Hi, we've got a hospital group that wants a self-driving delivery cart, and I'd like you to design it. Their porters lose hours carrying drugs and specimens between wards. The cart should take three separately locked loads of 10 kg each, plus 10 kg of loose things in the open, and let staff sign on a screen. Only the right compartment may open. The load stays locked if power fails, but a key must still get it out.

It works indoors at 1.2 m/s for an eight-hour shift, then charges itself overnight. Two carts must pass in a 1.2 m service passage with at least 50 mm either side and between them. Keep it under 600 mm long and 1,500 mm high, and let it turn round inside an 800 mm circle for the lifts. It meets ramps of 1 in 12 and door sills of 10 mm, fully loaded. It has to hold on the ramp with the power off, and the stop button must work without any software. Staff must be able to push a dead cart out of the way, so stay under 75 kg empty. People lean on these things: empty, it shouldn't tip when pushed sideways at 1.3 m height with 15% of its own weight. Everything gets wiped with disinfectant daily, and spills will happen.

We expect to build 500 a year. I need parts and assembly under 6,000 euros each, tooling spread over three years, so don't spend on special tools where ordinary work will do. How it's made and who makes it is up to you.

---

The passage sets the width. Two carts and three gaps of 50 mm in 1,200 leave 525 mm for each. The payload is 40 kg. I aim at 60 kg empty but size drive and brakes for 105 kg all up, so the cart may come out 5 kg heavy. On 1 in 12 that mass pulls with 105 x 9.81 x sin 4.76° = 86 N, or 7.3 N m at a 170 mm wheel.

**Turning in a lift, and keeping a grip**

Two driven wheels steer by their difference in speed. With the axle near the rear, 180 mm behind the middle, the front corners sweep a circle of about 940 mm, which fails the lift. With the axle at mid-length they sweep about 640. That asks for castors at both ends.

Six wheels on a rigid frame don't work. With the front castors on a 10 mm sill, the axle is lifted nearly 6 mm and the drive wheels hang. Sprung drive wheels would follow the floor, but their load doesn't grow with the payload while the pull of the ramp does. So each drive wheel shares a rocker with a rear castor. The pivot lies 75 mm behind the axle, and the castor's contact 121 mm behind the pivot when it trails. A load over the axle puts 65% on the pivots and 62% of that on the drive wheels: 40%, or about 410 N loaded. At a friction of 0.3 that holds 123 N against 86. In reverse the castors swing round and the share drops to 33%, which still gives about 100 N.

A drive wheel on a 10 mm sill turns its rocker by 4.6° against the frame going forward, and 5.1° in reverse. Rubber sleeves on a rod end the swing at 5°, so reversing squeezes them slightly.

**Drive and brakes**

Between the rockers I have 255 mm, and the 200 mm battery leaves 27 mm a side. A geared motor on the axle doesn't fit there, so the motor goes into the wheel: a gearless outer-rotor kit of 5 N m rated and 12 peak. Two give 10 N m continuously against 7.3. At 135 rpm the cart does 1.2 m/s. The fixed shaft is ground C45. The aluminium drum runs on a 6001 and a 6003 bearing.

Each wheel has a spring-applied brake of 8 N m, screwed to its rocker. Together they hold 16 N m without power. The stop button's first contact drops the motor relay and closes both brakes, and its second takes the torque off at the driver. A push button above it opens the brakes while held, so staff can push the cart away. If the pack is flat, that button takes its current from a 24 V supply plugged in at the rear.

Rockers and pivot brackets are milled from 6061. At 1,000 of each a year, die-casting tools would be hard to justify within the cost aim.

**Where the load sits**

A cabinet standing on the base would put its lowest drawer about 260 mm above the floor, and the battery under it. I hang it between two uprights instead, from 394 to 838 mm, with the open tray below. The lowest drawer front then starts at 425. With tray and strap off, the battery lifts through a hatch in the deck: pack and handles are 149 mm high, and there are 166 between deck and cabinet. The hatch stands on a kerb and has a gasket, because the dished deck will catch spills.

The cabinet is 444 wide. With 4 mm of gap and a 29 mm upright on each side, that makes 510 overall. A tube would have to be bent round the cabinet and welded to a foot. I use one 5 mm strip a side, 60 mm wide, laser-cut and bent, with its foot in one piece. Each foot is bolted to two posts over a front castor and to an outrigger of the pivot bracket, so the load goes to the wheels past the thin sheet. Crossing a sill, cabinet and arch pitch on these feet. I estimate about 240 MPa at the instep at 0.3 m/s, still to be tested. It returns at every sill, so the fatigue life must be worked out too. S235 would yield, so the uprights are S355, and sills are taken no faster.

**Drawers that stay shut**

A magnetic lock needs current to hold, so a flat battery would open it. I take a solenoid bolt behind each drawer that a spring throws and a 12 W pulse lifts. A bevel lets the drawer latch as it is pushed in. One key for all three bolts would free the wrong compartments too, so each bolt has its own key cylinder under the cabinet, which lifts it by a Bowden cable. A pair of slides bears 20 kg, and an interlock lets one drawer out at a time. With 10 kg out by 300 mm, the load stands about 180 mm ahead of the front castors' contact: 17 N m, against some 84 N m from the cart's own weight.

The cabinet is 304 sheet, 1 mm, bent and spot welded. Its top and lid are drawn, so they have no corner seams to clean.

**Covers at 500 a year**

The shells and covers are moulded in PC-ABS, 3 mm on the base and 2.5 above. Thermoformed covers need cheaper tools, but their bosses, flanges and ribs would have to be glued in. To save tools, the black inner cover fits either upright when turned half round, and so does the white outer one. Chassis sheet is laser-cut and bent, and panes are cut from acrylic, so neither needs dies.

**Senses, supply and cables**

The laser scanner looks through a slot at 126 to 143 mm. One depth camera looks up, a second watches the floor, and a contact strip runs round the nose. These, the castors, slides, locks, driver, computers and battery are bought. The pack holds 25.6 V x 25 Ah = 640 Wh, which is 9.1 hours at 70 W. Two pads under the rear meet the charger at 5 A, about five hours.

Power and the stop loop climb the left upright; data and the locks' cable climb the right. Motor and brake leads have slack loops at the rockers.

**Putting it together**

Front castors, scanner and boards go onto the bottom plate first, on two bent bridges. Each motor goes into its rocker, whose bracket then stands on two dowels in the bottom plate, which set the wheel's aim. Skirts, load plate, uprights, upper shells and deck follow, then battery, covers, arch, head and tray. The cabinet slides in from the front. Four hollow screws, worked from inside, take up 3 mm either way between it and the uprights. Drawers and lid go in last. Driver and computer come out from below.

**Check against the brief**

- Passing: met by size, with 60 mm in each gap when both carts run straight. That leaves 10 mm a gap for steering errors, so it is to be tested.
- Length and height: met, 538 and about 1,340 mm.
- Turning circle: met, about 640 mm.
- Mass: estimated at 60 to 66 kg; to be weighed.
- Payload: slides and castors are rated above it; the whole load path is to be tested.
- Speed: met on the level and up ramps, 1.2 m/s. Missed down ramps, at 0.4, and over sills, at 0.3; the hospital must be asked whether its rounds allow that.
- Ramp: torque and brakes are enough. Below a friction of about 0.2, or 0.26 with the castors swung forward, the cart slides, so wet floors are to be tested. A loaded stop from full speed takes about 0.4 m on the level if the tyres grip, but over 2 m down the ramp at a friction of 0.3. So the controller must take the cart down the ramps on its map nose first, at 0.4 m/s at most: a third of the speed needs a ninth of the way. 0.5 x 105 x 0.4² = 8.4 J against 123 - 86 = 37 N makes 0.23 m. The load's shift forward adds to that, so it is to be tested.
- Sills: the swing suffices forward and presses on the rubber in reverse; to be tested at 0.3 m/s. Missed from rest with any wheels against the sill, at a friction of 0.3: even the rear castors ask 258 N x tan 43° = 240 N against 123, and the drive wheels a friction of tan 28° = 0.53. The cart must back off and take a run. Its controller must do so unasked, once the rear sensor finds the way free. It backs off 0.3 m, ten times the castors' trail, so that they swing back before the sill, and meets it at 0.3 m/s: the run brings 0.5 x 105 x 0.3² = 4.7 J and the lift takes 360 N x 10 mm = 3.6 J, but what the bump eats is to be tested. With the sill between its wheels the cart has less than 0.3 m for a run, and how it gets away then must be worked out. Larger front wheels don't fit: even with front and rear contacts 225 mm from the axle, 258 N on them and 155 N of grip would ask for a diameter of at least 140 mm, which stands in the scanner's view.
- Shift and charging: enough with a new pack if the average draw stays at 70 W; to be tested. Eight hours take 560 Wh, so a pack worn below 88% must be replaced.
- Sideways push: missed. With the castors in their worst position, swung inward, I estimate about 17% too little. The cure is wheels about 33 mm further out on each side, which the passage doesn't allow for castors. Omni wheels, which don't swing, must replace them, with contacts at least 205 mm from the centre line, in line with the drive wheels: 0.15 x 1,300 = 195, and 10 for a mass off the middle. The push, their noise and their wear are to be tested. The model below still has the castors, and that holds up its release.
- Signing (on a 10.1 inch touch screen), locking, stop button and moving a dead cart: provided for; to be tested.
- Key: met by design, as each key frees one load alone. A quarter turn lifts its bolt by 8 mm, and 5 clear the striker. The force on the key is to be tested.
- Disinfectant and spills: to be tested with the hospital's own agents. Chlorine can pit 304, and alcohol can craze acrylic and PC-ABS.
- Cost: not costed. Parts, assembly and a 1,500th of the tools must be priced against the 6,000 euros before release. Bent sheet, shared mouldings and bought units serve it.

Two more weak spots remain. About 75 N forward at the arch tips the empty cart, by estimate, and less than that tips it backward once the castors have swung forward. The omni wheels must also stand nearer both ends, within the 600 mm; how far is to be worked out with the rockers' swing. Each of the four front posts also shades some 5° of the scanner's view to the sides; what can hide there is to be worked out.

design.py (build123d, millimetres) builds the pieces and their assembly, and ends with product, the parts list, where each made piece names the folder of its shop programs. Its other words: bodies: what moves as one, the first standing still; joins: how the copies of a body hold; joints: a tree, each at 0 in the pose drawn; after: joints that move first; holds_by: the pair that keeps a setting, or hand, or load; loose: taken away before the rest moves; stops: copies that meet at the end of a range; rolls: how it runs on the floor; cables: drawn only; order: each copy with the way it comes from, and how far; show: about six seconds of the product at work; along: threaded on before the wire is fixed; carries: the load of its use; yearly: how many are made in a year; spec: the ratings, loads, sizes and flows of such a product; drives: what moves each axis; tools: tool points with their payload. Part 1 of 5:

FILE: design.py
"""Hospital delivery robot: two braked hub-motor wheels, each on a rocker with a rear castor, two front castors, an arch with a touch screen, and a stainless drawer cabinet.
It drives toward +y. The drive axle lies over the origin."""
from functools import cache
from math import asin, cos, degrees, radians, sin, tan

from build123d import *


SIDES = (1, -1)
CLEAR = {3: 3.4, 4: 4.5, 5: 5.5, 6: 6.6, 8: 9}  # clearance holes; a hole of the screw's own size is tapped
PITCH = {3: 0.5, 4: 0.7, 5: 0.8, 6: 1, 8: 1.25, 14: 1}  # M14 is a fine thread
CLINCH = {4: (5.4, 7.9, 2)}  # self-clinching nuts: hole, body, height
TAPPING_D, TAPPING_CLEAR, TAPPING_PILOT = 3.5, 4, 2.8

# Base shells. A row is a height, the inset from the plan, and a further inset of the nose.
BASE_W, BASE_L = 500, 530
END_FLAT, BOW_R, CORNER_R = 60, 500, 100  # each end: half of its flat middle, its bow, its corners
SHELL_T, SHELL_LEAN, SHELL_EDGE = 3, 3, 3
SKIRT_Z, SKIRT_CREASE, SKIRT_TOP = 22, 118, 136
BUMPER_Z, BUMPER_NOSE = (65, 85), 5
UPPER_Z, DECK_Z, UPPER_INSET, UPPER_NOSE = 137, 228, 12, 4
SLOT_Z, SLOT_Y = (126, 143), (110, 130)  # the scanner's slot, and where it runs out at the sides
SEAM_Y, SEAM_GAP = -50, 0.5
SKIRT_OPENING, UPPER_OPENING, WHEEL_WAY = (456, 430, 120), (416, 430, 120), (468, 170, 4)
SHELL_SCREWS = [(s * x, y) for s in SIDES for x, y in ((212, 170), (72, 224))]
GUSSET_X, GUSSET_T, GUSSET_H, GUSSET_REACH = (-140, 140), 1.8, 24, 16
TAB_Z, TAB_PITCH, TAB_SIZE = (70, 178), 28, (48, 20, 4)
DOCK_NOTCH = (112, 92, 32)  # half width at the rim, half width and height of its top
PANE_T, PANE_PLAY, PANE_LEDGE = 1.5, 0.3, 4
WINDOW_Z, WINDOW = 88, (98, 38, 10)
SWITCH_PLATE_Z, SWITCH_PLATE = 51, (78, 26, 2)
SONAR_X, SONAR_D, BEACON_D, ROCKER_X = -29, 16, 5, -22
INLET_X, INLET_COVER, INLET_COVER_T = 20, (34, 16, 2), 4  # the white cover beside the main switch
GRILLE_X, GRILLE_D, GRILLE_SINK, GRILLE_HOLE, GRILLE_PITCH, SPEAKER_SEAT = 104, 38, 0.8, 2.5, 6, 3.6
LIGHT_HALF, LIGHT_H, LIGHT_T = 126, 10, 8
SCOOP_Z, SCOOP_LEAN, SCOOP_HALF, CAMERA_UP, CAMERA_PANE = 196, 25, 42, 16.5, (74, 19, 9)
FLOOR_PANE_Z, FLOOR_PANE = 167, (104, 32, 5)  # the dark pane under the scoop
STRIP_PROFILE, STRIP_BACK, STRIP_LEAD = ((24, 4), (58, 4), (64, 1)), 88, (99, 45)  # the bumper's contact strip: heights and thicknesses, its ends, its lead's hole
DECK_INSET, DISH, DISH_DEPTH, DISH_SLOPE = 20, (396, 404, 110), 10, 20
DECK_PLAY = 0.8  # room round the deck in the shells' rebate
BAY, BAY_Z, BAY_LID, BAY_LID_T, BAY_SCREWS = (266, 166, 18), 222, (304, 204, 20), 2, ((286, 90), (140, 186))  # the battery's hatch under the tray
GASKET_W, GASKET_T, FOAM_LEFT, BAY_PAD, BAY_STANDOFF = 18, 3, 0.7, 9, 25  # foam is squeezed to FOAM_LEFT of its thickness

# Uprights and arch. Lines are (x, z, radius) on the right side.
UPRIGHT_Y, UPRIGHT_DEEP, COVER_T, COVER_GAP = -92, 76, 2.5, 0.3
BLACK_W, WHITE_W, BLACK_EDGE, WHITE_EDGE = 23, 29, 4, 5
LOW_X, MID_X, HIGH_X, KINK_R = 205, 226, 208, 33
KINK_Z, ARCH_SEAM = (368, 398, 905, 940), 1000  # the lower step clears the cabinet
COVER_DRAFT, ARCH_DRAFT = 1, 0.6
FOOT_FLARE, END_GAP = (5, 12), 1  # the covers' feet spread on the deck; room at each end of a cover
COVER_SCREW_Z, COVER_DATUM, COVER_FLOAT = (335, 505, 650, 865, 975), 650, 1  # one screw places the covers, and they float on the others
ARCH_UNDER = [(HIGH_X, ARCH_SEAM), (HIGH_X - 0.5, 1035, 12), (115, 1049, 45), (72, 1031, 45)]
ARCH_BLACK = [(HIGH_X + BLACK_W, ARCH_SEAM), (HIGH_X + BLACK_W - 1, 1053, 28), (132, 1113, 15)]
ARCH_TOP = 1130
ARCH_WHITE = [(HIGH_X + WHITE_W, ARCH_SEAM), (HIGH_X + WHITE_W - 1, 1060, 34), (134, ARCH_TOP, 22)]
CRADLE = [(142, 1140), (92, 1044, 35)]
BADGE_Z, BADGE = 1074, (110, 36, 4)  # the plate on the back of the arch
ARCH_SCREW_X, CAP_SCREW_X, CROSSBAR_Z = 120, 196, 1058
NECK_SLOT = (122, 13, 0.5)  # width, depth and y of the cap's slot
BOSS_D, WELL_D = 7.5, 8.5  # boss of a tapping screw; well of a sunk head

# Head: x across, y up the screen, z backward from its face.
HEAD_AT, HEAD_LEAN = (0, -35, 1055), 13
HEAD_W, HEAD_L, HEAD_R, BEZEL_DEEP, HEAD_DEEP, HEAD_EDGE, HEAD_DRAFT = 200, 294, 45, 10, 28, 9, 3
SCREEN, SCREEN_UP, SURROUND_T = (140, 222), 136, 2
HUMP_DEEP, HUMP_HALF, HUMP_FOOT, VISOR_STEP = 66, 33, 88, 2
VISOR_LOW, VISOR_TOP, VISOR_DEEP, VISOR_HALF = 206, 262, 56, 38
VENT_UP, VENT, INTAKE = 215, (40, 5, 2.5), (90, 3)  # a slot in the visor, and one under the head
STOP_UP, BUTTON_UP, STOP_HOLE, BUTTON_HOLE = 120, 166, 16.2, 19.2  # holes for a 16 mm stop button and a 19 mm push button
HEAD_SCREWS, VISOR_SCREWS = [(51, 118), (-51, 118)], [(27, 212), (-27, 212)]
BEZEL_SCREWS = [(s * x, y) for s in SIDES for x, y in ((86, 58), (52, 279))]
NECK_DEEP, NECK_T = 40, 4

# Tray
TRAY_Z, TRAY_T, TRAY_W, TRAY_L, TRAY_R = 286, 1.5, 406, 404, 72
END_LIP, SIDE_LIP = (252, 12), (248, 19)
TRAY_SCREWS = [(s * x, y) for s in SIDES for x, y in ((170, -76), (170, -23), (170, 60), (186, -100), (186, -60))]

# Cabinet
CABINET_W, CABINET_L, CABINET_R, CABINET_Z, CABINET_TOP, SKIN_T = 444, 440, 22, 394, 838, 1
FRONT_RETURN, FRONT_FLANGE, FRONT_GAP = 25, 12, 3
PUSH_IN, PUSH_SPARE = 3.5, 2.5  # the top drawer's catch lets go when it is pushed in so far, and there is so much room beyond
PLINTH_H, FRONT_H, TOP_FRONT_H, TOP_H, TOP_EDGE = 28, 141, 101, 22, 4
DRAWER_Z = [CABINET_Z + PLINTH_H + FRONT_GAP + k * (FRONT_H + FRONT_GAP) for k in range(3)]
LID, LID_H, LID_T, LID_DRAFT, LID_EDGE, LID_SINK = (356, 366, 32), 45, 0.8, 6, 14, 3
COLLAR, COLLAR_H = (346, 356, 27), 12  # the collar keeps the lid from sliding
PAN, PAN_DEPTH, PAN_SLOPE, PAN_EDGE = (316, 326, 60), 20, 40, 10  # inside it the top is a closed pan, so that the lid gives no way to the drawers
PULL_D, PULL_PITCH, PULL_H, PULL_BEND, PULL_THREAD = 8, 108, 32, 12, 10
MOUNT_Z, HANGER, MOUNT_HOLE = (444, 798), (60, 26, 3), 15  # the cabinet is bolted to the spines through four hollow screws
ADJUSTER_D, ADJUSTER_L, ADJUSTER_FOOT, ADJUSTER_KEY = 14, 23, (12.5, 7), 8.1  # each is run out until it meets its spine, and takes up 3 either way
HANGER_NUT, LOCK_LEAD_Z = (17, 2.5), 424  # their lock nuts, and where the locks' cable comes in
WALL_BUSH, SPINE_BUSH, BUSH_HEAD, BUSH_SLIT = (10, 7, 13), (13, 10, 16), 1.5, 3  # its snap bushes: hole, bore, head

# Chassis: all of it is under the covers
PLATE_Z, BOTTOM_T, PLATE_T, KEY_WAY = 29, 4, 3, 12  # KEY_WAY: holes for a hex key
PLATE = [(151, 50, 10), (163, 62, 4), (163, 87, 4), (125, 87, 20), (90, 124, 20), (90, 214, 4), (58, 214, 4), (58, 250, 6)]  # a quarter of the bottom plate
BRIDGE_INSET, BRIDGE_END, BRIDGE_WINDOW, BRIDGE_WINDOW_AT = 26, 236, (76, 80, 10), (84, 162)
SHELF_Z, SHELF_T, SHELF_RIB, SHELF_NOTCH, SHELF_FINGER = 91, 2, 430, 4.5, 180  # the rear bridge; the rear castors stand through its notches
BULKHEAD_Y, BULKHEAD_W, BULKHEAD_RIB, LEG_Y, LEG_W, BRIDGE_FOOT = 97, 216, (330, 75), 217, 72, 27
BULKHEAD_WINDOW, WINDOW_UP = (136, 32, 6), 61
BRIDGE_SCREWS = [(s * x, y) for s in SIDES for x, y in ((35, BULKHEAD_Y - 15), (99, BULKHEAD_Y - 15), (20, LEG_Y + 15))]
POST_D, POST_THREAD, POST_EAR = 16, 18, 22  # two posts stand on each front castor
LOAD_Z, LOAD_T, LOAD_INSET, LOAD_WINDOW = 188, 4, 27, (270, 170, 20)
BATTERY, BATTERY_SOCKET, BATTERY_PLUG, HANDLE, HANDLE_Y = (200, 136, 135), (-72, -50), (28, 24, 12), (76, 14, 14), 48  # 25.6 V, 25 Ah
GUIDE_T, GUIDE_H, GUIDE_FOOT, GUIDE_WING, GUIDE_SCREWS = 1.5, 30, 22, 18, (228, 84)
STRAP_W, STRAP_T, STRAP_LEG, STRAP_END, STRAP_SCREWS = 60, 2, 106, 131, (242, 36)
PAD_SIZE, BATTERY_PAD, BATTERY_PAD_X = (40, 50, 5), 6, 75  # the foam under the strap
BOX_Y, BOX_FLANGE, BOX_CASE, BOX_HOLES = 150, (150, 96, 3), (124, 88, 44), (138, 70)  # motor driver in front, computer behind; both go in from below
BLOCK, BLOCK_Y, BLOCK_SCREWS = (176, 38, 5), -231, (92, 20)
PAD, PAD_X, PAD_STUDS = (28, 36, 3), 72, 18
SCANNER_Y, SCANNER, SCANNER_HOLES = 178, (60, 60, 18), 44
CAMERA, CAMERA_BACK, CAMERA_HOLES, CAMERA_FOOT, CAMERA_T = (76, 18, 18), 21.5, 58, [(9, 206), (-9, 206)], 2

# Castors: the trade's 75 mm plate castor, 100 high with 30 of trail
CASTOR_D = 75  # wheel diameter
CASTOR_W = 25  # tread width
CASTOR_H = 100  # total height, floor to plate top
CASTOR_PL = 77  # plate length
CASTOR_PW = 67  # plate width
CASTOR_PT = 2.5  # plate thickness
CASTOR_HX = 61.5  # bolt holes apart, along the plate's length
CASTOR_HY = 51.5  # bolt holes apart, along its width
CASTOR_HOLE = 8.2  # bolt hole
CASTOR_OFF = 30  # axle behind the swivel axis
CASTOR_HUB = 32  # hub length, between the fork's legs
CASTOR_AXLE = 8  # axle bolt
CASTOR_T = 2.5  # fork sheet thickness
CASTOR_RACE = 50  # diameter of the swivel bearing
CASTOR_RH = 9  # height of the swivel bearing
CASTOR_PLATE, CASTOR_HOLES = (CASTOR_PW, CASTOR_PL), (CASTOR_HY, CASTOR_HX)  # as it is fitted, with its length along y
CASTOR_Y, CASTOR_PAD_T = (172, -166), 6  # front and rear; they swivel 4 clear of the skirt

# Suspension, about the drive axle
WHEEL_D, TRACK, ARM_X, ARM_W = 170, 410, 140.5, 26
PIVOT_Y, PIVOT_UP, PIVOT_D, SWING = -75, 33, 10, 5  # the swing takes each wheel over a sill of 10
ARM_UNDER, ARM_TAIL, ARM_SEAT, ARM_BACK, ARM_EYE, ARM_NOSE, NOSE_T = -6.5, 80, 5, 22, 14, -206, 13
BUSH_D, BUSH_L, BUSH_FLANGE, BUSH_T = 12, 9, 18, 1
FORK_W, FORK_L, FORK_SLOT, FORK_SLOT_UNDER, FORK_THREAD = 40, 20, (28.4, 47, 6), 27, 18  # the slot begins so far under the pivot
OUTRIGGER, FORK_SCREW_X = (10, 24, 38), 150  # it reaches under the spine: its length past the screw, its depth at tip and root
DOWEL, DOWEL_PITCH, DOWEL_HOLES, DOWEL_DEPTH = (4, 8), 28, (4.03, 4.1), 4.5  # two dowels set each wheel's aim; the second hole leaves room for their pitch
CAP, CAP_SCREWS, CAP_THREAD = (23.8, 52, 10), 34, 16
ROD_Y, ROD_D, ROD_L, ROD_SLOT, ROD_TAP = 62, 10, 89, (12, 21), 16
STOP_D, STOP_BORE, DROOP_L, BUMP_L = 20, 9.6, 33, 20  # two rubber springs on the rod end the arm's swing

# Hub motor: z along the axle, outward from the wheel's middle
TYRE_W, TYRE_EDGE, DRUM_D, DRUM_LIP, DRUM_BORE = 44, 7, 138, 144, 122
DRUM_Z, DRUM_FLOOR, MAGNET_Z, RING_T = (-27.5, 26), 14, (-14, 9), 3
RIBS, RIB_T, POCKET_R, POCKET_DEPTH, POCKET_CORNER = 6, 5, (21, 55), 8, 6.5
LID_SCREWS, LID_CIRCLE, LID_THREAD, MOTOR_LID_T, SPIGOT, LID_BOSS = 6, 65, 10, 3, 2, 44
BEARING_6001, BEARING_6003 = (12, 17.1, 28, 8), (17, 22.8, 35, 10)  # bore, over the inner ring, outside, width
SEAT_PRESS, STATOR_PRESS, RING_PLAY = 0.02, 0.03, 0.01  # interference of the turning outer rings (N7) and the stator; the standing inner rings slide on (g6)
WAVE_WASHER = (18, 12.2, 0.2, 0.8)  # takes up the bearings' end play: outside, bore, sheet, working height
JACK_ANGLES = (30, 210)  # two screws in these holes lift the cover off
GROMMET = (9.2, 6.4, 7)
SHAFT_STEPS = [(17, -80), (22, -18), (20, -8), (16, 10), (12, DRUM_FLOOR - WAVE_WASHER[3])]  # each diameter, and where it begins
SHAFT_END, SHAFT_BORE, SHAFT_FLAT, FLAT_Z, LEAD_Z, KEY, KEY_Z = 21.5, 9, 7, (-76.5, -52.5), -13, (6, 12, 3.5), 1
STACK_Z, TEETH, POLES, STATOR_D, AIR_GAP, YOKE_R, COIL_R, COIL_END = (-13, 8), 27, 30, 109, 0.8, (32, 37.5), (38, 51), 4.5
STUD_R, STUD_ANGLES, READER_ANGLE, HALL_R, HALL_SPAN = 31, (-35, 35), 180, (27, 56), 48
HALL_ANGLES = [k * 3 * 360 / TEETH for k in (-1, 0, 1)]  # three slot openings, 120 electrical degrees apart
LATCH, LATCH_R, LATCH_PLAY, LATCH_LEG, LATCH_PITCH, LATCH_HOLE = (1.5, 4, 3.2), 53.45, 0.1, 0.4, 1.27, 0.75  # a flat TO-92 lies in each and faces the magnets
ENCODER_D, ENCODER_W, READER_T = 51, 6, 5
HUB_D, HUB_FLATS, HUB_L = 44, 36, 8  # the cover's square hub carries the brake's disc
BRAKE_D, BRAKE_L, BRAKE_DISC, BRAKE_PLATE, BRAKE_SCREWS, BRAKE_THREAD = 94, 19.5, (80, 4), 2, (56, 10), 11  # BRAKE_SCREWS: pitch, and height over the axle

# Frame
SPINE_GAP, SPINE_T, SPINE_W, SPINE_R, SPINE_TOP = 6, 5, 60, 10, 1032
FOOT_X, FOOT_Y, FOOT_WEB, TOE = 176, (-130, 160), 28, (203, 213)  # the toe runs on flat to the foremost post
TOE_ROOT = LOW_X + SPINE_GAP - SPINE_R - SPINE_T / 2  # the toe leaves the foot clear of its bend
INSTEP_R = 15  # leads the upright into the web of its foot, which bears the cabinet's pitching
CROSSBAR_W, CROSSBAR_R, CROSSBAR_LEG, CROSSBAR_BOLT_Z, CROSSBAR_BOLTS = 40, 6, 1006, 1019, 20
NECK_SCREWS, NECK_OUTLINE, NECK_NOTCH = [(x, -9) for x in (-45, -15, 15, 45)], [(58, -30), (58, 196, 8), (38, 224, 6)], (15, 100)
SPACER_D, SPACER_L, BRACKET_T, BRACKET_Z, BRACKET_Y, BRACKET_X = 16, 10, 4, (246, 262), (-125, 100), 154
BRACKET_BOLTS = [(side * 18, BRACKET_Z[1]) for side in SIDES]

# Inside the cabinet
FLOOR_FLANGE, FLOOR_SPAN, DRIVER_WAY = 20, 370, 8  # DRIVER_WAY: holes to the screws of the uprights' covers
POST_Z, HAT, LOCK_HAT, HAT_T, HAT_Y = (420, 825), (27, 12, 14), (27, 12, 10), 1.5, 160
SLIDE_H, SLIDE_L, SLIDE_DEEP, SLIDE_T, SLIDE_BALL, SLIDE_INNER, SLIDE_TRAVEL = 35, 400, 10, 1.2, 4, 26.6, 300
SLIDE_SCREWS, SLIDE_RIVETS, SLIDE_UP = (37, 357), (35, 365), 50  # back from the slide's front end; over the drawer's lower edge
RAIL_SHIM, TONGUE, TONGUE_ROOT, TONGUE_SLOT = (8, 4, 0.5), 13, 7, 1  # each rail stands off its box on two shims, and floats on two tongues by 0.5 either way
BOX_T, BOX_UP, BOX_BACK, BOX_H, TOP_BOX_H, HEM, BOX_TAB = 0.8, 8, -180, 120, 84, 8, 14
LOCK, LOCK_GAP, LOCK_SCREWS, LOCK_SINK = (34, 23, 62), 3, (34, 56), 7  # heights of a lock are from the top of its striker
BOLT, BOLT_OUT, BOLT_STROKE, BOLT_BEVEL = (12, 8, 25), 17.5, 8, 7
STRIKER, STRIKER_BAR, BOLT_PLAY = (30, 56, 2), 5, (3, 2.5, 4.5)  # room in the striker's slot: beside the bolt, behind it and ahead of it
RELEASE_AT, RELEASE_D, RELEASE_FLATS, RELEASE_L, RELEASE_PLUG = [(x, -198) for x in (-50, -84, -118)], 19, 16, 30, 13  # a keyed release for each lock, the lowest first, under the cabinet, in the cut-out of a 19 mm cam lock

# Boards, about their middles, and their plugs
BOARD_T, BOARD_LIFT, BOARD_MARGIN = 1.6, 10, 5
POWER_AT, POWER_BOARD = (-52, -157), (136, 100)
POWER_PLUGS = {"battery": (-46, 38), "motors": (48, 38), "dock": (-46, -43), "switch": (-30, -43), "head": (-17, -43), "stop": (-2, -42),
               "computer": (13, -41), "scanner": (25, -43), "left brake": (37, -42), "right brake": (50, -42), "control": (61, 0), "socket": (-33, -19)}
XT60_PITCH, XT30_PITCH, VH_PITCH = 7.2, 5, 3.96
CONTROL_AT, CONTROL_BOARD = (72, -157), (96, 100)
CONTROL_PLUGS = {"power": (-41, 0), "sonar": (-28, -43), "beacon": (-13, -43), "light": (14, -43), "speaker": (26, -43),
                 "computer": (-34, 43), "battery": (-22, 43), "drive": (8, 43), "bumper": (26, 43), "locks": (42, 22)}  # the gap in this row is the way to the module's USB socket
HALL_PADS = {"driver": (31, 0), "encoder": (31, -9)}  # both lie inside the winding, over air
HEAD_BOARD, HEAD_BOARD_UP, HEAD_BOARD_LIFT = (94, 56), 165, 15
ROCKER, ROCKER_CUT = (21, 15, 2), (19.2, 13)

# Under the white cover, a 5.5 x 2.5 barrel socket for an outside supply
INLET_PIN = 2.45  # centre pin
INLET_MOUTH = 6.3  # opening for the plug
INLET_FLANGE = 13.8  # flange diameter
INLET_FLANGE_H = 2  # flange height
INLET_NECK = 12  # major diameter of the neck's thread
INLET_FLATS = 11  # across the neck's two flats
INLET_LEN = 14  # neck length behind the panel's front
INLET_DEEP = 10  # depth that the plug enters
INLET_PANEL = 2  # panel thickness as drawn
INLET_NUT = 14  # nut, across flats
INLET_NUT_H = 4.3  # nut height
INLET_TAGS = [[0, 0], [0, -4], [0, 4]]  # solder tags, as [x, y]: centre pin, sleeve, switch
INLET_TAG = [2.2, 0.4, 4.5]  # tag: width, thickness, length

# Cable ways
CLIP, CLIP_FOOT, CLIP_Z, RISER_Y, LEAD_RUN = (12, 13, 12), 20, (560, 760), -121, (82, 78)  # LEAD_RUN: where the motors' leads are held on the bulkhead
LOCK_RISER, LOCK_CLIP_Z, SPLITTER, SPLITTER_Z = 36, (530, 670), (14, 13, 16), 416

UP, DOWN = (Align.CENTER, Align.CENTER, Align.MIN), (Align.CENTER, Align.CENTER, Align.MAX)
FAR = 700


def slope(angle):
    return tan(radians(angle))


def at(point, way=(0, 0, 1)):
    """A place whose z points along way."""
    return Plane(origin=point, z_dir=way).location


def outline(points):
    """A flat face through corners (x, y) or (x, y, radius)."""
    spans = []
    for before, corner, after in zip(points[-1:] + points[:-1], points, points[1:] + points[:1]):
        tip, radius = Vector(corner[:2]), corner[2] if len(corner) > 2 else 0
        back, on = (Vector(before[:2]) - tip).normalized(), (Vector(after[:2]) - tip).normalized()
        half = radians(back.get_angle(on)) / 2
        spans.append((tip + back * radius / tan(half), tip + (back + on).normalized() * radius * (1 / sin(half) - 1), tip + on * radius / tan(half)) if radius else (tip,))
    edges = []
    for span, following in zip(spans, spans[1:] + spans[:1]):
        if len(span) > 1:
            edges.append(Edge.make_three_point_arc(*span))
        if (following[0] - span[-1]).length > 1e-6:
            edges.append(Edge.make_line(span[-1], following[0]))
    face = Face(Wire(edges))
    return face if face.normal_at().Z > 0 else -face


def beside(points, gap):
    """The line that runs parallel to points, gap to their left."""
    ways = [(Vector(b[:2]) - Vector(a[:2])).normalized() for a, b in zip(points, points[1:])]
    line = []
    for point, arrive, leave in zip(points, ways[:1] + ways, ways + ways[-1:]):
        mitre = Vector(0, 0, 1).cross(arrive + leave) / (1 + arrive.dot(leave))
        radius = [point[2] - gap * (1 if arrive.cross(leave).Z > 0 else -1)] if len(point) > 2 else []
        line.append((point[0] + gap * mitre.X, point[1] + gap * mitre.Y, *radius))
    return line


def bent(points, thick, radius=None):
    """The section of bent sheet whose one face runs through points, with the metal to their left."""
    radius, line = radius or thick, [points[0]]
    for a, b, c in zip(points, points[1:], points[2:]):
        left = (Vector(b[:2]) - Vector(a[:2])).cross(Vector(c[:2]) - Vector(b[:2])).Z > 0
        line.append(b if len(b) > 2 else (*b, radius + thick * left))
    line.append(points[-1])
    return outline(line + beside(line, thick)[::-1])


def across(half):
    """A line on the right side, continued by its mirror image on the left."""
    return half + [(-p[0], *p[1:]) for p in half[::-1]]


def oblong(width, length, radius, x=0, y=0):
    return outline([(x + a * width / 2, y + b * length / 2, radius) for a, b in ((1, 1), (-1, 1), (-1, -1), (1, -1))])


def disc(diameter, x=0, y=0):
    return Pos(x, y) * Face(Wire.make_circle(diameter / 2))


def level(z):
    return Plane.XY.offset(z)


def grid(pitch_x, pitch_y, x=0, y=0):
    return [(x + a * pitch_x / 2, y + b * pitch_y / 2) for b in SIDES for a in SIDES]


def holes(diameter, spots, plane=Plane.XY):
    return [plane * disc(diameter, *spot) for spot in spots]


def turned(profile):
    """The solid that a profile of (radius, z) gives about the z axis."""
    with BuildPart() as body:
        revolve(Plane.XZ * outline(profile), Axis.Z)
    return body.part


def peg(diameter, height, draft=0.5):
    """A boss or core pin along z, of this diameter at z = 0, that widens toward its root at z = height."""
    return turned([(0, 0), (diameter / 2, 0), (diameter / 2 + abs(height) * slope(draft), height), (0, height)])


# ---------------------------------------------------------------- base shells

def lean_in(z):
    return (z - SKIRT_Z) * slope(SHELL_LEAN)


def upper_inset(z):
    return UPPER_INSET + (z - UPPER_Z) * slope(SHELL_LEAN)


SKIRT_TOP_INSET = UPPER_INSET - 1
REAR_SKIRT = ((SKIRT_Z, 0, 0), (SKIRT_CREASE, lean_in(SKIRT_CREASE), 0), (SKIRT_TOP, SKIRT_TOP_INSET, 0))
FRONT_SKIRT = ((SKIRT_Z, 0, 0), (BUMPER_Z[0], lean_in(BUMPER_Z[0]), 0), (BUMPER_Z[1], lean_in(BUMPER_Z[1]), BUMPER_NOSE),
               (SKIRT_CREASE, lean_in(SKIRT_CREASE), BUMPER_NOSE), (SKIRT_TOP, SKIRT_TOP_INSET, BUMPER_NOSE))
UPPER_SHELL = ((UPPER_Z, UPPER_INSET, UPPER_NOSE), (DECK_Z, upper_inset(DECK_Z), UPPER_NOSE))
FLANGE_Z = DECK_Z - SHELL_T  # top of the upper shells' flange, on which the deck lies
BOW_CENTRE = BASE_L / 2 - BOW_R


def base_plan(inset, nose=0):
    """The base seen from above: flat ends that bow back into round corners."""
    turn = degrees(asin((BASE_W / 2 - CORNER_R - END_FLAT) / (BOW_R - CORNER_R)))
    edges, tips, flanks = [], {}, {}
    for end in SIDES:
        for side in SIDES:
            def spot(centre, radius, angle):
                return Vector(side * (centre[0] + radius * sin(radians(angle))), end * (centre[1] + radius * cos(radians(angle)) - nose * (end > 0)))
            bow, corner = (END_FLAT, BOW_CENTRE), (BASE_W / 2 - CORNER_R, BOW_CENTRE + (BOW_R - CORNER_R) * cos(radians(turn)))
            edges.append(Edge.make_three_point_arc(*(spot(bow, BOW_R - inset, a) for a in (0, turn / 2, turn))))
            edges.append(Edge.make_three_point_arc(*(spot(corner, CORNER_R - inset, a) for a in (turn, 50, 90))))
            tips[end, side], flanks[end, side] = spot(bow, BOW_R - inset, 0), spot(corner, CORNER_R - inset, 90)
    edges += [Edge.make_line(tips[k, 1], tips[k, -1]) for k in SIDES] + [Edge.make_line(flanks[1, k], flanks[-1, k]) for k in SIDES]
    face = Face(Wire(edges))
    return face if face.normal_at().Z > 0 else -face


@cache
def hull(rows, depth=0):
    """The solid within the rows, depth under their skin."""
    with BuildPart() as body:
        loft([level(z) * base_plan(inset + depth, nose) for z, inset, nose in rows], ruled=True)
    return body.part


def rear_face(x, z):
    """The plane that touches the rear skirt; its z points out."""
    turn = degrees(asin(max(x - END_FLAT, 0) / (BOW_R - lean_in(z))))
    return Plane(Pos(min(x, END_FLAT), -BOW_CENTRE, z) * Rot(0, 0, turn) * Pos(0, lean_in(z) - BOW_R) * Rot(90 - SHELL_LEAN, 0, 0))


def flank(side, z):
    """The place of the seam on the base's side; its z points out."""
    inset = lean_in(z) if z < SKIRT_TOP else upper_inset(z)
    return Plane((side * (BASE_W / 2 - inset), SEAM_Y, z), (0, 1, 0), (side * cos(radians(SHELL_LEAN)), 0, sin(radians(SHELL_LEAN)))).location


SCOOP = Plane((0, BASE_L / 2 - upper_inset(SCOOP_Z) - UPPER_NOSE, SCOOP_Z), (-1, 0, 0), (0, cos(radians(SCOOP_LEAN)), sin(radians(SCOOP_LEAN))))
CAMERA_FACE = Plane(SCOOP.location * Pos(0, CAMERA_UP))
FLOOR_FACE = Plane((0, BASE_L / 2 - upper_inset(FLOOR_PANE_Z) - UPPER_NOSE, FLOOR_PANE_Z), (-1, 0, 0), (0, cos(radians(SHELL_LEAN)), sin(radians(SHELL_LEAN))))
STRIP_HOLE = flank(1, STRIP_LEAD[1]) * Pos(STRIP_LEAD[0] - SEAM_Y, 0)


def scoop(depth=0):
    """The camera's scoop in the front shell, grown by depth."""
    with BuildPart() as body:
        extrude(Plane(SCOOP.location * Rot(90, 0, 0)) * outline(beside(across([(SCOOP_HALF + 40, 40), (SCOOP_HALF, 0)]), depth)), amount=60, both=True)
    return body.part


def over_skirt(depth=0, front=True):
    """All that lies over the skirt's top, lowered by depth."""
    steps = [(SLOT_Y[0], SKIRT_TOP - depth), (SLOT_Y[1], SLOT_Z[0] - depth), (FAR, SLOT_Z[0] - depth)] if front else [(FAR, SKIRT_TOP - depth)]
    with BuildPart() as body:
        extrude(Plane.YZ * outline([(-FAR, FAR), (-FAR, SKIRT_TOP - depth), *steps, (FAR, FAR)]), amount=FAR, both=True)
    return body.part


def gussets(rows, top, end):
    """Ribs that tie a shell's flange to its wall."""
    wall = BASE_L / 2 - rows[-1][1] - rows[-1][2] * (end > 0) - SHELL_T
    with BuildPart() as ribs:
        for x in GUSSET_X:
            extrude(Plane.XZ * outline([(x + GUSSET_T / 2, top + 1), (x - GUSSET_T / 2, top + 1), (x - GUSSET_T / 3, top - GUSSET_H), (x + GUSSET_T / 3, top - GUSSET_H)]), amount=FAR, both=True)
        extrude(Plane.YZ * outline([(end * (wall - 2 * GUSSET_REACH), top + 1), (end * (wall + GUSSET_REACH), top + 1), (end * (wall + GUSSET_REACH), top - GUSSET_H)]), amount=FAR, both=True, mode=Mode.INTERSECT)
        add(hull(rows, SHELL_T / 2), mode=Mode.INTERSECT)
    return ribs.part


def pane_seat(plane, size, way):
    """The recess for a pane and the opening behind it, as a side core forms them."""
    width, height, radius = size
    with BuildPart() as core:
        extrude(plane.offset(-PANE_T) * oblong(width + 2 * PANE_PLAY, height + 2 * PANE_PLAY, radius + PANE_PLAY), amount=80, dir=way)
        extrude(plane.offset(-SHELL_T - 1) * oblong(width - 2 * PANE_LEDGE, height - 2 * PANE_LEDGE, max(radius - PANE_LEDGE, 1)), amount=80, dir=way)
    return core.part


def rear_openings():
    """Window, switch plate and loudspeaker grille."""
    grille, way = rear_face(GRILLE_X, WINDOW_Z), (0, -1, 0)
    holes = [(0, 0)] + [(ring * GRILLE_PITCH * cos(radians(60 * k / ring)), ring * GRILLE_PITCH * sin(radians(60 * k / ring))) for ring in (1, 2) for k in range(6 * ring)]
    with BuildPart() as cores:
        add(pane_seat(rear_face(0, WINDOW_Z), WINDOW, way))
        add(pane_seat(rear_face(0, SWITCH_PLATE_Z), SWITCH_PLATE, way))
        extrude(grille.offset(-GRILLE_SINK) * disc(GRILLE_D), amount=80, dir=way)
        extrude([grille.offset(-SPEAKER_SEAT - 1) * disc(GRILLE_HOLE, *spot) for spot in holes], amount=10, dir=way)
    return cores.part


def dock_notch():
    rim, top, z = DOCK_NOTCH
    with BuildPart() as notch:
        extrude(Plane.XZ.offset(BASE_L / 4) * outline(across([(2 * rim - top, 2 * SKIRT_Z - z), (top, z, 15)])), amount=FAR)
    return notch.part


def light_notch():
    with BuildPart() as notch:
        extrude(Plane.XZ.offset(BASE_L / 4) * outline(across([(LIGHT_HALF + 0.5, SKIRT_TOP), (LIGHT_HALF - LIGHT_H + 0.2, SKIRT_TOP + LIGHT_H + 0.3)])), amount=FAR)
    return notch.part


def under_slot():
    """All that lies under the roof of the scanner's slot."""
    with BuildPart() as body:
        extrude(Plane.YZ * outline([(2 * SLOT_Y[0] - SLOT_Y[1], 2 * UPPER_Z - SLOT_Z[1]), (SLOT_Y[1], SLOT_Z[1]), (FAR, SLOT_Z[1]), (FAR, 2 * UPPER_Z - SLOT_Z[1])]), amount=FAR, both=True)
    return body.part


def skirt_moulding(end):
    rows, top = (FRONT_SKIRT, SLOT_Z[0]) if end > 0 else (REAR_SKIRT, SKIRT_TOP)
    with BuildPart() as skirt:
        add(hull(rows))
        add(over_skirt(0, end > 0), mode=Mode.SUBTRACT)
        add(hull(rows, SHELL_T) - over_skirt(SHELL_T, end > 0), mode=Mode.SUBTRACT)
        add(gussets(rows, top - SHELL_T, end))
        extrude(oblong(*SKIRT_OPENING), amount=DECK_Z, mode=Mode.SUBTRACT)
        extrude(oblong(*WHEEL_WAY), amount=DECK_Z, mode=Mode.SUBTRACT)
        with Locations((0, SEAM_Y - end * (FAR - SEAM_GAP) / 2)):
            Box(FAR, FAR, FAR, mode=Mode.SUBTRACT)
        with Locations(*[(x, end * y, top) for x, y in SHELL_SCREWS]):
            Cylinder(CLEAR[4] / 2, 3 * SHELL_T, mode=Mode.SUBTRACT)
        if end < 0:
            with Locations(rear_face(GRILLE_X, WINDOW_Z).location * Pos(0, 5, -SPEAKER_SEAT)):
                Box(GRILLE_D + 5, 58, 1.2, align=UP)  # flat seat for the loudspeaker
            add(rear_openings(), mode=Mode.SUBTRACT)
            add(dock_notch(), mode=Mode.SUBTRACT)
        else:
            extrude([oblong(POST_D + 4, CASTOR_HOLES[1] + POST_D + 4, POST_D / 2 + 2, side * POST_X, CASTOR_Y[0]) for side in SIDES], amount=DECK_Z, mode=Mode.SUBTRACT)  # the flange clears the posts
    return skirt.part


def upper_moulding(end):
    with BuildPart() as room:
        add(hull(UPPER_SHELL, SHELL_T))
        with Locations((0, 0, FLANGE_Z)):
            Box(FAR, FAR, FAR, align=UP, mode=Mode.SUBTRACT)
        with Locations((0, 0, FLANGE_Z)):
            Box(FAR, FAR, SHELL_T, align=DOWN, mode=Mode.SUBTRACT)
        add(scoop(SHELL_T), mode=Mode.SUBTRACT)
        extrude(level(FLANGE_Z) * base_plan(DECK_INSET, UPPER_NOSE), amount=2 * SHELL_T)  # rebate for the deck
    with BuildPart() as shell:
        add(hull(UPPER_SHELL))
        fillet(shell.edges().group_by(Axis.Z)[-1], SHELL_EDGE)
        add(scoop(), mode=Mode.SUBTRACT)
        add(room.part, mode=Mode.SUBTRACT)
        add(gussets(UPPER_SHELL, FLANGE_Z - SHELL_T, end))
        extrude(oblong(*UPPER_OPENING), amount=FAR, mode=Mode.SUBTRACT)
        with Locations((0, SEAM_Y - end * (FAR - SEAM_GAP) / 2)):
            Box(FAR, FAR, FAR, mode=Mode.SUBTRACT)
        with Locations(*[(x, end * y, FLANGE_Z) for x, y in SHELL_SCREWS]):
            Cylinder(CLEAR[4] / 2, 3 * SHELL_T, mode=Mode.SUBTRACT)
        if end > 0:
            add(under_slot(), mode=Mode.SUBTRACT)
            add(pane_seat(CAMERA_FACE, CAMERA_PANE, (0, 1, 0)), mode=Mode.SUBTRACT)
            add(pane_seat(FLOOR_FACE, FLOOR_PANE, (0, 1, 0)), mode=Mode.SUBTRACT)
        else:
            add(light_notch(), mode=Mode.SUBTRACT)
            with Locations((0, UPRIGHT_Y + 5, FLANGE_Z)):
                Box(BASE_W - 2 * DECK_INSET - 1, UPRIGHT_DEEP + 6, 3 * SHELL_T, mode=Mode.SUBTRACT)  # the flange clears the spines
    return shell.part


def tab_holes(end, z):
    return [flank(side, z) * Pos(end * TAB_PITCH / 2, 0) for side in SIDES]


def drilled_shell(moulding, holes):
    with BuildPart() as shell:
        add(moulding)
        with Locations(*holes):
            Cylinder(CLEAR[4] / 2, 4 * SHELL_T, mode=Mode.SUBTRACT)  # for the joining tabs and the bumper's lead
    return shell.part


def make_front_skirt():
    return drilled_shell(skirt_moulding(1), tab_holes(1, TAB_Z[0]) + [STRIP_HOLE])


def make_rear_skirt():
    return drilled_shell(skirt_moulding(-1), tab_holes(-1, TAB_Z[0]))


def make_front_shell():
    return drilled_shell(upper_moulding(1), tab_holes(1, TAB_Z[1]))


def make_rear_shell():
    return drilled_shell(upper_moulding(-1), tab_holes(-1, TAB_Z[1]))


def make_joining_tab():
    length, height, thick = TAB_SIZE
    with BuildPart() as tab:
        with BuildSketch():
            RectangleRounded(length, height, 3)
            with GridLocations(TAB_PITCH, 0, 2, 1):
                Circle(4 / 2, mode=Mode.SUBTRACT)
        extrude(amount=thick)
    return tab.part


def dish(depth=0):
    """The hollow in the deck, grown by depth."""
    width, length, radius = DISH
    run = DISH_SLOPE / DISH_DEPTH
    with BuildPart() as body:
        loft([level(DECK_Z - down - depth) * oblong(width - 2 * inset, length - 2 * inset, radius - inset)
              for down, inset in ((DISH_DEPTH, DISH_SLOPE - depth / 4), (-4, -4 * run - depth / 4))], ruled=True)
        fillet(body.edges().group_by(Axis.Z)[0], 12 + depth)
    return body.part


BAY_SEATS, BAY_LID_Z = [spot for pitches in BAY_SCREWS for spot in grid(*pitches)], BAY_Z + FOAM_LEFT * GASKET_T
GASKET_OPENING = (BAY_LID[0] - 2 * GASKET_W, BAY_LID[1] - 2 * GASKET_W, BAY[2])


def kerb(depth=0):
    """The land round the battery's hatch, which stands over what is spilt in the dish; depth under its skin."""
    width, length, radius = BAY_LID
    drop = BAY_Z - DECK_Z + DISH_DEPTH + SHELL_T
    with BuildPart() as body:
        loft([level(BAY_Z - down - depth) * oblong(width + 2 * out, length + 2 * out, radius + out) for down in (drop, 0) for out in [2 + down - 0.4 * depth]], ruled=True)
    return body.part


def make_battery_lid():
    with BuildPart() as lid:
        extrude(oblong(*BAY_LID), amount=BAY_LID_T)
        extrude(holes(CLEAR[4], BAY_SEATS), amount=BAY_LID_T, mode=Mode.SUBTRACT)
    return lid.part


def make_lid_gasket():
    with BuildPart() as gasket:
        extrude(oblong(*BAY_LID), amount=GASKET_T)
        extrude([oblong(*GASKET_OPENING), *holes(BAY_PAD + 1, BAY_SEATS)], amount=GASKET_T, mode=Mode.SUBTRACT)
    return gasket.part


def make_deck():
    with BuildPart() as deck:
        extrude(level(FLANGE_Z) * base_plan(DECK_INSET + DECK_PLAY, UPPER_NOSE), amount=SHELL_T)
        add(dish(SHELL_T))
        with Locations((0, 0, DECK_Z)):
            Box(FAR, FAR, FAR, align=UP, mode=Mode.SUBTRACT)
        add(dish(), mode=Mode.SUBTRACT)
        add(kerb())
        add(kerb(SHELL_T), mode=Mode.SUBTRACT)
        extrude(holes(BAY_PAD, BAY_SEATS, level(BAY_LID_Z)), amount=LOAD_TOP + BAY_STANDOFF - BAY_LID_Z)  # pads between lid and standoffs set the gasket's squeeze
        extrude([oblong(*BAY), *holes(CLEAR[4], BAY_SEATS)], amount=DECK_Z, mode=Mode.SUBTRACT)
        extrude(level(FLANGE_Z - 1) * outline(across([(SCOOP_HALF + 31, BASE_L / 2), (SCOOP_HALF, SCOOP.origin.Y - 14.5, 4)])), amount=2 * SHELL_T, mode=Mode.SUBTRACT)  # clears the scoop
        for side in SIDES:  # the spines and their cables pass here
            extrude(level(FLANGE_Z - 1) * oblong(60, UPRIGHT_DEEP - 4, 2, side * (LOW_X + 34), UPRIGHT_Y), amount=2 * SHELL_T, mode=Mode.SUBTRACT)
        with Locations(*[(x, end * y, DECK_Z) for x, y in SHELL_SCREWS for end in SIDES]):
            Hole(CLEAR[4] / 2)
    return deck.part


def make_camera_pane():
    with BuildPart() as pane:
        extrude(oblong(CAMERA_PANE[0], CAMERA_PANE[1] - 1.4, CAMERA_PANE[2] - 0.7), amount=PANE_T)
    return pane.part


def make_floor_pane():
    with BuildPart() as pane:
        extrude(oblong(*FLOOR_PANE), amount=PANE_T)
    return pane.part


def make_rear_window():
    with BuildPart() as pane:
        with BuildSketch():
            RectangleRounded(*WINDOW)
            with Locations((SONAR_X, 0)):
                Circle(SONAR_D / 2 + 0.1, mode=Mode.SUBTRACT)
            Circle(BEACON_D / 2 + 0.05, mode=Mode.SUBTRACT)
        extrude(amount=PANE_T)
    return pane.part


def flatted(diameter, flats, x=0, y=0):
    """A circle with two flats that face along y."""
    return (disc(diameter, x, y) & oblong(2 * diameter, flats, 0, x, y)).face()


def make_switch_plate():
    with BuildPart() as plate:
        with BuildSketch():
            RectangleRounded(*SWITCH_PLATE)
            with Locations((ROCKER_X, 0)):
                Rectangle(*ROCKER_CUT, mode=Mode.SUBTRACT)
            with Locations(Pos(INLET_X, 0) * Rot(0, 0, 90)):
                add(flatted(INLET_NECK + 0.2, INLET_FLATS + 0.2), mode=Mode.SUBTRACT)
        extrude(amount=PANE_T)
    return plate.part


def make_socket_cover():
    """It grips the socket's flange, and is peeled off by its ends."""
    with BuildPart() as cover:
        extrude(oblong(*INLET_COVER), amount=INLET_COVER_T, taper=2)
        fillet(cover.edges().group_by(Axis.Z)[-1], 1)
        Cylinder(INLET_FLANGE / 2 - 0.15, INLET_FLANGE_H + 0.2, align=UP, mode=Mode.SUBTRACT)
    return cover.part


LIGHT_INSET = UPPER_INSET + 0.5


def make_light_bar():
    with BuildPart() as bar:
        extrude(base_plan(LIGHT_INSET), amount=LIGHT_H)
        extrude(base_plan(LIGHT_INSET + LIGHT_T), amount=LIGHT_H, mode=Mode.SUBTRACT)
        extrude(Plane.XZ * outline(across([(LIGHT_HALF - 1, 0), (LIGHT_HALF - 1, 1), (LIGHT_HALF - LIGHT_H, LIGHT_H)])), amount=FAR, mode=Mode.INTERSECT)
    return bar.part


# ---------------------------------------------------------------- covers of the uprights and the arch

def upright_line(gap, bottom=DECK_Z - 20, top=ARCH_SEAM + 20):
    """The right upright's inner face from the deck to the arch, moved outward by gap."""
    kinks = [(x, z, KINK_R) for x, z in zip((LOW_X, MID_X, MID_X, HIGH_X), KINK_Z)]
    return beside([(LOW_X, bottom), *kinks, (HIGH_X, top)], -gap)


def drafted(line, rest, wedge, radius):
    """A solid whose outline in xz is line and rest, whose flanks lean as wedge does, and whose edges along line are rounded."""
    with BuildPart() as body:
        extrude(Plane.XZ * outline(line + rest), amount=UPRIGHT_DEEP, both=True)
        extrude(wedge, amount=2 * FAR, both=True, mode=Mode.INTERSECT)
        ends = [Edge.make_line((a[0], 0, a[1]), (b[0], 0, b[1])) for a, b in zip(line[-1:] + rest, rest + line[:1])]
        flanks = body.faces().sort_by(Axis.Y)
        fillet([e for e in flanks[0].edges() + flanks[-1].edges() if min(end.distance_to(((e @ 0.5).X, 0, (e @ 0.5).Z)) for end in ends) > 0.01], radius)
    return body.part


def upright_body(outward, depth=0):
    """The solid of the white cover (outward 1) or the black one (-1), depth under its skin."""
    line = upright_line(WHITE_W - depth if outward > 0 else depth)
    back = MID_X - outward * 60
    halves = [(x, UPRIGHT_DEEP / 2 - depth - outward * (x - MID_X - BLACK_W / 2) * slope(COVER_DRAFT)) for x in (MID_X - 80, MID_X + 80)]
    wedge = outline(halves + [(x, -y) for x, y in halves[::-1]])
    return drafted(line, [(back, line[-1][1]), (back, line[0][1])], wedge, (WHITE_EDGE if outward > 0 else BLACK_EDGE) - depth)


def past_rim(outward):
    """All that lies beyond the rim of an upright's cover."""
    line, back = upright_line(BLACK_W + COVER_GAP * (outward > 0), 0, 2 * FAR), MID_X - outward * 200
    with BuildPart() as body:
        extrude(Plane.XZ * outline(line + [(back, 2 * FAR), (back, 0)]), amount=200, both=True)
    return body.part


def upright_x(z):
    """The upright's inner face on the straight at that height."""
    return LOW_X if z < KINK_Z[0] else MID_X if z < KINK_Z[2] else HIGH_X


def cover_foot(outward, depth=0):
    """The flare with which a cover runs out on the deck, depth under its skin. The white one stays flush with the base's side."""
    spread, height = FOOT_FLARE

    def section(z, out):
        ends, edge = ((LOW_X, LOW_X + WHITE_W - depth), WHITE_EDGE) if outward > 0 else ((LOW_X + WHITE_W, LOW_X - out), BLACK_EDGE)
        (x0, y0), (x1, y1) = [(x, UPRIGHT_DEEP / 2 + out - outward * (x - MID_X - BLACK_W / 2) * slope(COVER_DRAFT)) for x in ends]
        radius = edge + out if outward < 0 else edge - depth
        return level(z) * outline([(x0, y0), (x1, y1, radius), (x1, -y1, radius), (x0, -y0)])
    with BuildPart() as foot:
        loft([section(DECK_Z, spread - depth), section(DECK_Z + height, -0.5 - depth)], ruled=True)
    return foot.part


def upright_channel(outward):
    with BuildPart() as channel:
        add(upright_body(outward))
        add(cover_foot(outward))
        add(cover_foot(outward, COVER_T), mode=Mode.SUBTRACT)
        add(upright_body(outward, COVER_T), mode=Mode.SUBTRACT)
        add(past_rim(outward), mode=Mode.SUBTRACT)
        with Locations((0, 0, DECK_Z + END_GAP)):
            Box(FAR, FAR, ARCH_SEAM - DECK_Z - 2 * END_GAP, align=UP, mode=Mode.INTERSECT)
    return channel.part


def make_inner_cover():
    slots = [oblong(TAPPING_CLEAR, TAPPING_CLEAR + 2 * COVER_FLOAT * (z != COVER_DATUM), TAPPING_CLEAR / 2, 0, z) for z in COVER_SCREW_Z]
    ways = [disc(MOUNT_HOLE, 0, z) for z in MOUNT_Z] + [disc(WALL_BUSH[0], 0, LOCK_LEAD_Z)] + holes(SPACER_D + 2 * COVER_FLOAT, BRACKET_BOLTS)
    with BuildPart() as cover:
        add(upright_channel(-1))
        with Locations(*[at((upright_x(z) + SPINE_GAP, 0, z), (1, 0, 0)) for z in COVER_SCREW_Z]):
            add(peg(BOSS_D + 2 * COVER_FLOAT, COVER_T / 2 - SPINE_GAP))  # pads that bear on the spine
        extrude([Plane.YZ * face for face in slots + ways], amount=FAR, mode=Mode.SUBTRACT)
    return cover.part


def make_outer_cover():
    length = WHITE_W - SPINE_GAP - SPINE_T - COVER_T
    with BuildPart() as cover:
        add(upright_channel(1))
        with Locations(*[at((upright_x(z) + SPINE_GAP + SPINE_T, 0, z), (1, 0, 0)) for z in COVER_SCREW_Z]):
            add(peg(BOSS_D, length + 1))
            add(peg(TAPPING_PILOT, length, -0.5), mode=Mode.SUBTRACT)
    return cover.part


HEAD = Location(HEAD_AT, (90 + HEAD_LEAN, 0, 0))

def arch_line(half, gap=0, drop=0):
    """A line over the whole arch, from the right leg to the left, moved inward by gap."""
    line = beside(across(half), gap)
    return [(line[0][0], ARCH_SEAM - drop), *line[1:-1], (line[-1][0], ARCH_SEAM - drop)]


def arch_wedge(upward, depth):
    widest = ARCH_TOP if upward < 0 else ARCH_SEAM
    half = UPRIGHT_DEEP / 2 + (ARCH_TOP - ARCH_SEAM) * slope(ARCH_DRAFT) - depth
    return Plane.YZ * outline(across([(half - upward * (z - widest) * slope(ARCH_DRAFT), z) for z in (ARCH_SEAM - 100, ARCH_TOP + 100)]))


def arch_trough(depth=0):
    """All that lies over the arch's underside and between its faces, depth under the skin."""
    rest = [(-BASE_W / 2 - 20, ARCH_SEAM), (-BASE_W / 2 - 20, ARCH_TOP + 20), (BASE_W / 2 + 20, ARCH_TOP + 20), (BASE_W / 2 + 20, ARCH_SEAM)]
    return drafted(arch_line(ARCH_UNDER, -depth), rest, arch_wedge(-1, depth), BLACK_EDGE - depth)


def arch_crown(depth=0):
    """All that lies under the white cap, depth under its skin."""
    return drafted(arch_line(ARCH_WHITE, depth), [], arch_wedge(1, depth), WHITE_EDGE - depth)


def under_seam(gap=0):
    """All that lies under the seam between the black cover and the white cap."""
    with BuildPart() as body:
        extrude(Plane.XZ * outline(arch_line(ARCH_BLACK, -gap, 10)), amount=200, both=True)
    return body.part


def cradle(depth=0):
    """The hollow in which the head lies, grown by depth."""
    with BuildPart() as body:
        extrude(Plane.XZ * outline(beside(across([(CRADLE[0][0] + 50, CRADLE[0][1] + 96), CRADLE[1]]), depth)), amount=200, both=True)
        with Locations(Pos(0, -UPRIGHT_Y) * HEAD * Pos(0, 0, HEAD_DEEP + 0.5 + depth)):
            Box(2 * FAR, 2 * FAR, FAR, align=UP, mode=Mode.SUBTRACT)
    return body.part


def make_arch_cover():
    bosses = [(side * x, 0, CROSSBAR_Z) for side in SIDES for x in (ARCH_SCREW_X, CAP_SCREW_X)]
    with BuildPart() as wells:
        with Locations(*bosses):
            add(peg(WELL_D + 4, -40, 1))
        add(arch_trough(COVER_T / 2), mode=Mode.INTERSECT)
    with BuildPart() as cover:
        add(arch_trough())
        add(arch_trough(COVER_T), mode=Mode.SUBTRACT)
        add(under_seam(), mode=Mode.INTERSECT)
        add(cradle(COVER_T + COVER_GAP), mode=Mode.SUBTRACT)
        add(wells.part)
        with Locations(*bosses):
            add(Pos(0, 0, -COVER_T) * peg(WELL_D, -40, 1), mode=Mode.SUBTRACT)
            Cylinder(CLEAR[4] / 2, 4 * COVER_T, mode=Mode.SUBTRACT)
    return cover.part


def make_arch_cap():
    seats = [(side * CAP_SCREW_X, 0, CROSSBAR_Z + SPINE_T) for side in SIDES]
    with BuildPart() as bosses:
        with Locations(*seats):
            add(peg(BOSS_D - 0.5, 50))
        add(arch_crown(COVER_T / 2), mode=Mode.INTERSECT)
    with BuildPart() as cap:
        add(arch_crown())
        add(cradle(), mode=Mode.SUBTRACT)
        add(arch_crown(COVER_T) - cradle(COVER_T), mode=Mode.SUBTRACT)
        add(under_seam(COVER_GAP) - cradle(COVER_T), mode=Mode.SUBTRACT)
        add(bosses.part)
        with Locations(*seats):
            add(peg(TAPPING_PILOT, 20, -0.5), mode=Mode.SUBTRACT)
        extrude(level(ARCH_TOP - COVER_T) * oblong(*NECK_SLOT[:2], 1, 0, NECK_SLOT[2]), amount=2 * COVER_T, mode=Mode.SUBTRACT)
    return cap.part


def make_badge_plate():
    with BuildPart() as plate:
        extrude(oblong(*BADGE), amount=PANE_T)
    return plate.part


# ---------------------------------------------------------------- head

def head_plan(z, depth=0):
    inset = depth + abs(z - BEZEL_DEEP) * slope(HEAD_DRAFT)
    return level(z) * oblong(HEAD_W - 2 * inset, HEAD_L - 2 * inset, HEAD_R - inset, 0, HEAD_L / 2)


def head_slab(depth=0):
    with BuildPart() as slab:
        loft([head_plan(BEZEL_DEEP, depth), head_plan(HEAD_DEEP - depth, depth)], ruled=True)
        fillet(slab.edges().group_by(Axis.Z)[-1], HEAD_EDGE - depth)
    return slab.part


def facet(a, b, c):
    """The plane through three points, looking out of the hump."""
    a, b, c = Vector(a), Vector(b), Vector(c)
    normal = (b - a).cross(c - a).normalized()
    return Plane(a, z_dir=normal if normal.dot(a - Vector(0, VISOR_LOW, HEAD_DEEP + 15)) > 0 else -normal)


def facetted(planes, depth):
    """The solid behind all planes, each moved in by depth."""
    with BuildPart() as body:
        with Locations((0, HEAD_L / 2, HEAD_DEEP - 2 * COVER_T + depth / 2)):
            Box(HEAD_W - 12 - 2 * depth, HEAD_L, 100, align=UP)
        for plane in planes:
            split(bisect_by=plane.offset(-depth), keep=Keep.BOTTOM)
    return body.part


HUMP_SEAT = Plane(HEAD.inverse() * Location((0, 0, ARCH_TOP + COVER_GAP), (180, 0, 0)))  # the hump is open toward the arch


@cache
def hump(depth=0):
    """The facetted back of the head: a neck, and a visor that overhangs it."""
    crease, foot = HUMP_DEEP + VISOR_STEP, HEAD_DEEP
    brow = [facet((0, VISOR_LOW, crease), (1, VISOR_LOW, crease), (0, VISOR_TOP, VISOR_DEEP)),
            facet((0, VISOR_TOP, VISOR_DEEP), (1, VISOR_TOP, VISOR_DEEP), (0, VISOR_TOP + 4, foot))]
    flanks = []
    for s in SIDES:
        brow.append(facet((s * (HUMP_HALF + 1), VISOR_LOW, crease), (s * VISOR_HALF, VISOR_TOP, VISOR_DEEP), (s * (HUMP_FOOT + 2), VISOR_LOW - 40, foot + 2)))
        brow.append(facet((s * VISOR_HALF, VISOR_TOP, VISOR_DEEP), (s * (VISOR_HALF + 4), VISOR_TOP + 4, foot), (s * HUMP_FOOT, VISOR_TOP - 22, foot)))
        flanks.append(facet((s * HUMP_HALF, 0, HUMP_DEEP), (s * HUMP_HALF, 1, HUMP_DEEP), (s * HUMP_FOOT, 0, foot)))
    eave = facet((0, VISOR_LOW, crease), (1, VISOR_LOW, crease), (0, VISOR_LOW - 40, foot + 2))
    with BuildPart() as body:
        add(facetted([level(HUMP_DEEP), *flanks, *(plane.offset(-1) for plane in brow)], depth))
        split(bisect_by=HUMP_SEAT, keep=Keep.BOTTOM)
        add(facetted([*brow, eave], depth))
    return body.part


def intake():
    """The notch in the shell's lower rim."""
    width, height = INTAKE
    with BuildPart() as notch:
        extrude(Plane.XZ * outline(across([(width / 2 + 1, BEZEL_DEEP - height), (width / 2, BEZEL_DEEP + height, 1.5)])), amount=2 * COVER_T, both=True)
    return notch.part


def make_head_shell():
    seat = NECK_DEEP + NECK_T
    with BuildPart() as bosses:
        with Locations(*[(x, y, seat) for x, y in HEAD_SCREWS]):
            add(peg(WELL_D + 4, 30, 1))
        with Locations(*[(x, y, seat) for x, y in VISOR_SCREWS]):
            add(peg(BOSS_D - 0.5, 30))
        add(hump(COVER_T / 2), mode=Mode.INTERSECT)
    with BuildPart() as shell:
        add(head_slab())
        add(hump())
        add(head_slab(COVER_T), mode=Mode.SUBTRACT)
        add(hump(COVER_T), mode=Mode.SUBTRACT)
        add(bosses.part)
        with Locations(*[(x, y, BEZEL_DEEP) for x, y in BEZEL_SCREWS]):
            add(peg(BOSS_D - 0.5, HEAD_DEEP - BEZEL_DEEP - COVER_T / 2))
            add(peg(TAPPING_PILOT, HEAD_DEEP - BEZEL_DEEP - COVER_T, -0.5), mode=Mode.SUBTRACT)
        with Locations(*[(x, y, seat) for x, y in VISOR_SCREWS]):
            add(peg(TAPPING_PILOT, 21, -0.5), mode=Mode.SUBTRACT)
        with Locations(*[(x, y, seat + COVER_T) for x, y in HEAD_SCREWS]):
            add(peg(WELL_D, 30, 1), mode=Mode.SUBTRACT)
            Cylinder(CLEAR[4] / 2, 4 * COVER_T, mode=Mode.SUBTRACT)
        for up, hole in ((STOP_UP, STOP_HOLE), (BUTTON_UP, BUTTON_HOLE)):
            with Locations((0, up, HUMP_DEEP)):
                Cylinder(hole / 2, 4 * COVER_T, mode=Mode.SUBTRACT)
        extrude(level(VISOR_DEEP) * oblong(*VENT, 0, VENT_UP), amount=HUMP_DEEP, mode=Mode.SUBTRACT)
        add(intake(), mode=Mode.SUBTRACT)
    return shell.part


def bezel_room(depth):
    with BuildPart() as room:
        loft([head_plan(SURROUND_T + depth, depth), head_plan(BEZEL_DEEP, depth)], ruled=True)
    return room.part


def make_bezel():
    with BuildPart() as bezel:
        loft([head_plan(0), head_plan(BEZEL_DEEP)], ruled=True)
        fillet(bezel.edges().group_by(Axis.Z)[0], 1.5)
        extrude(head_plan(0, COVER_T), amount=SURROUND_T, mode=Mode.SUBTRACT)  # takes the surround
        add(bezel_room(COVER_T), mode=Mode.SUBTRACT)
        with Locations(*[(x, y, BEZEL_DEEP) for x, y in BEZEL_SCREWS]):
            add(peg(WELL_D + 3, SURROUND_T + 1 - BEZEL_DEEP, 1))
            add(Pos(0, 0, -COVER_T) * peg(WELL_D - 1, -BEZEL_DEEP, 1), mode=Mode.SUBTRACT)
            Cylinder(TAPPING_CLEAR / 2, 4 * COVER_T, mode=Mode.SUBTRACT)
        extrude(oblong(SCREEN[0] + 1, SCREEN[1] + 1, 3.5, 0, SCREEN_UP), amount=BEZEL_DEEP, mode=Mode.SUBTRACT)
    return bezel.part


def make_screen_surround():
    with BuildPart() as surround:
        extrude(head_plan(0, COVER_T + COVER_GAP), amount=SURROUND_T)
        extrude(oblong(SCREEN[0] + 0.6, SCREEN[1] + 0.6, 3.3, 0, SCREEN_UP), amount=SURROUND_T, mode=Mode.SUBTRACT)
    return surround.part
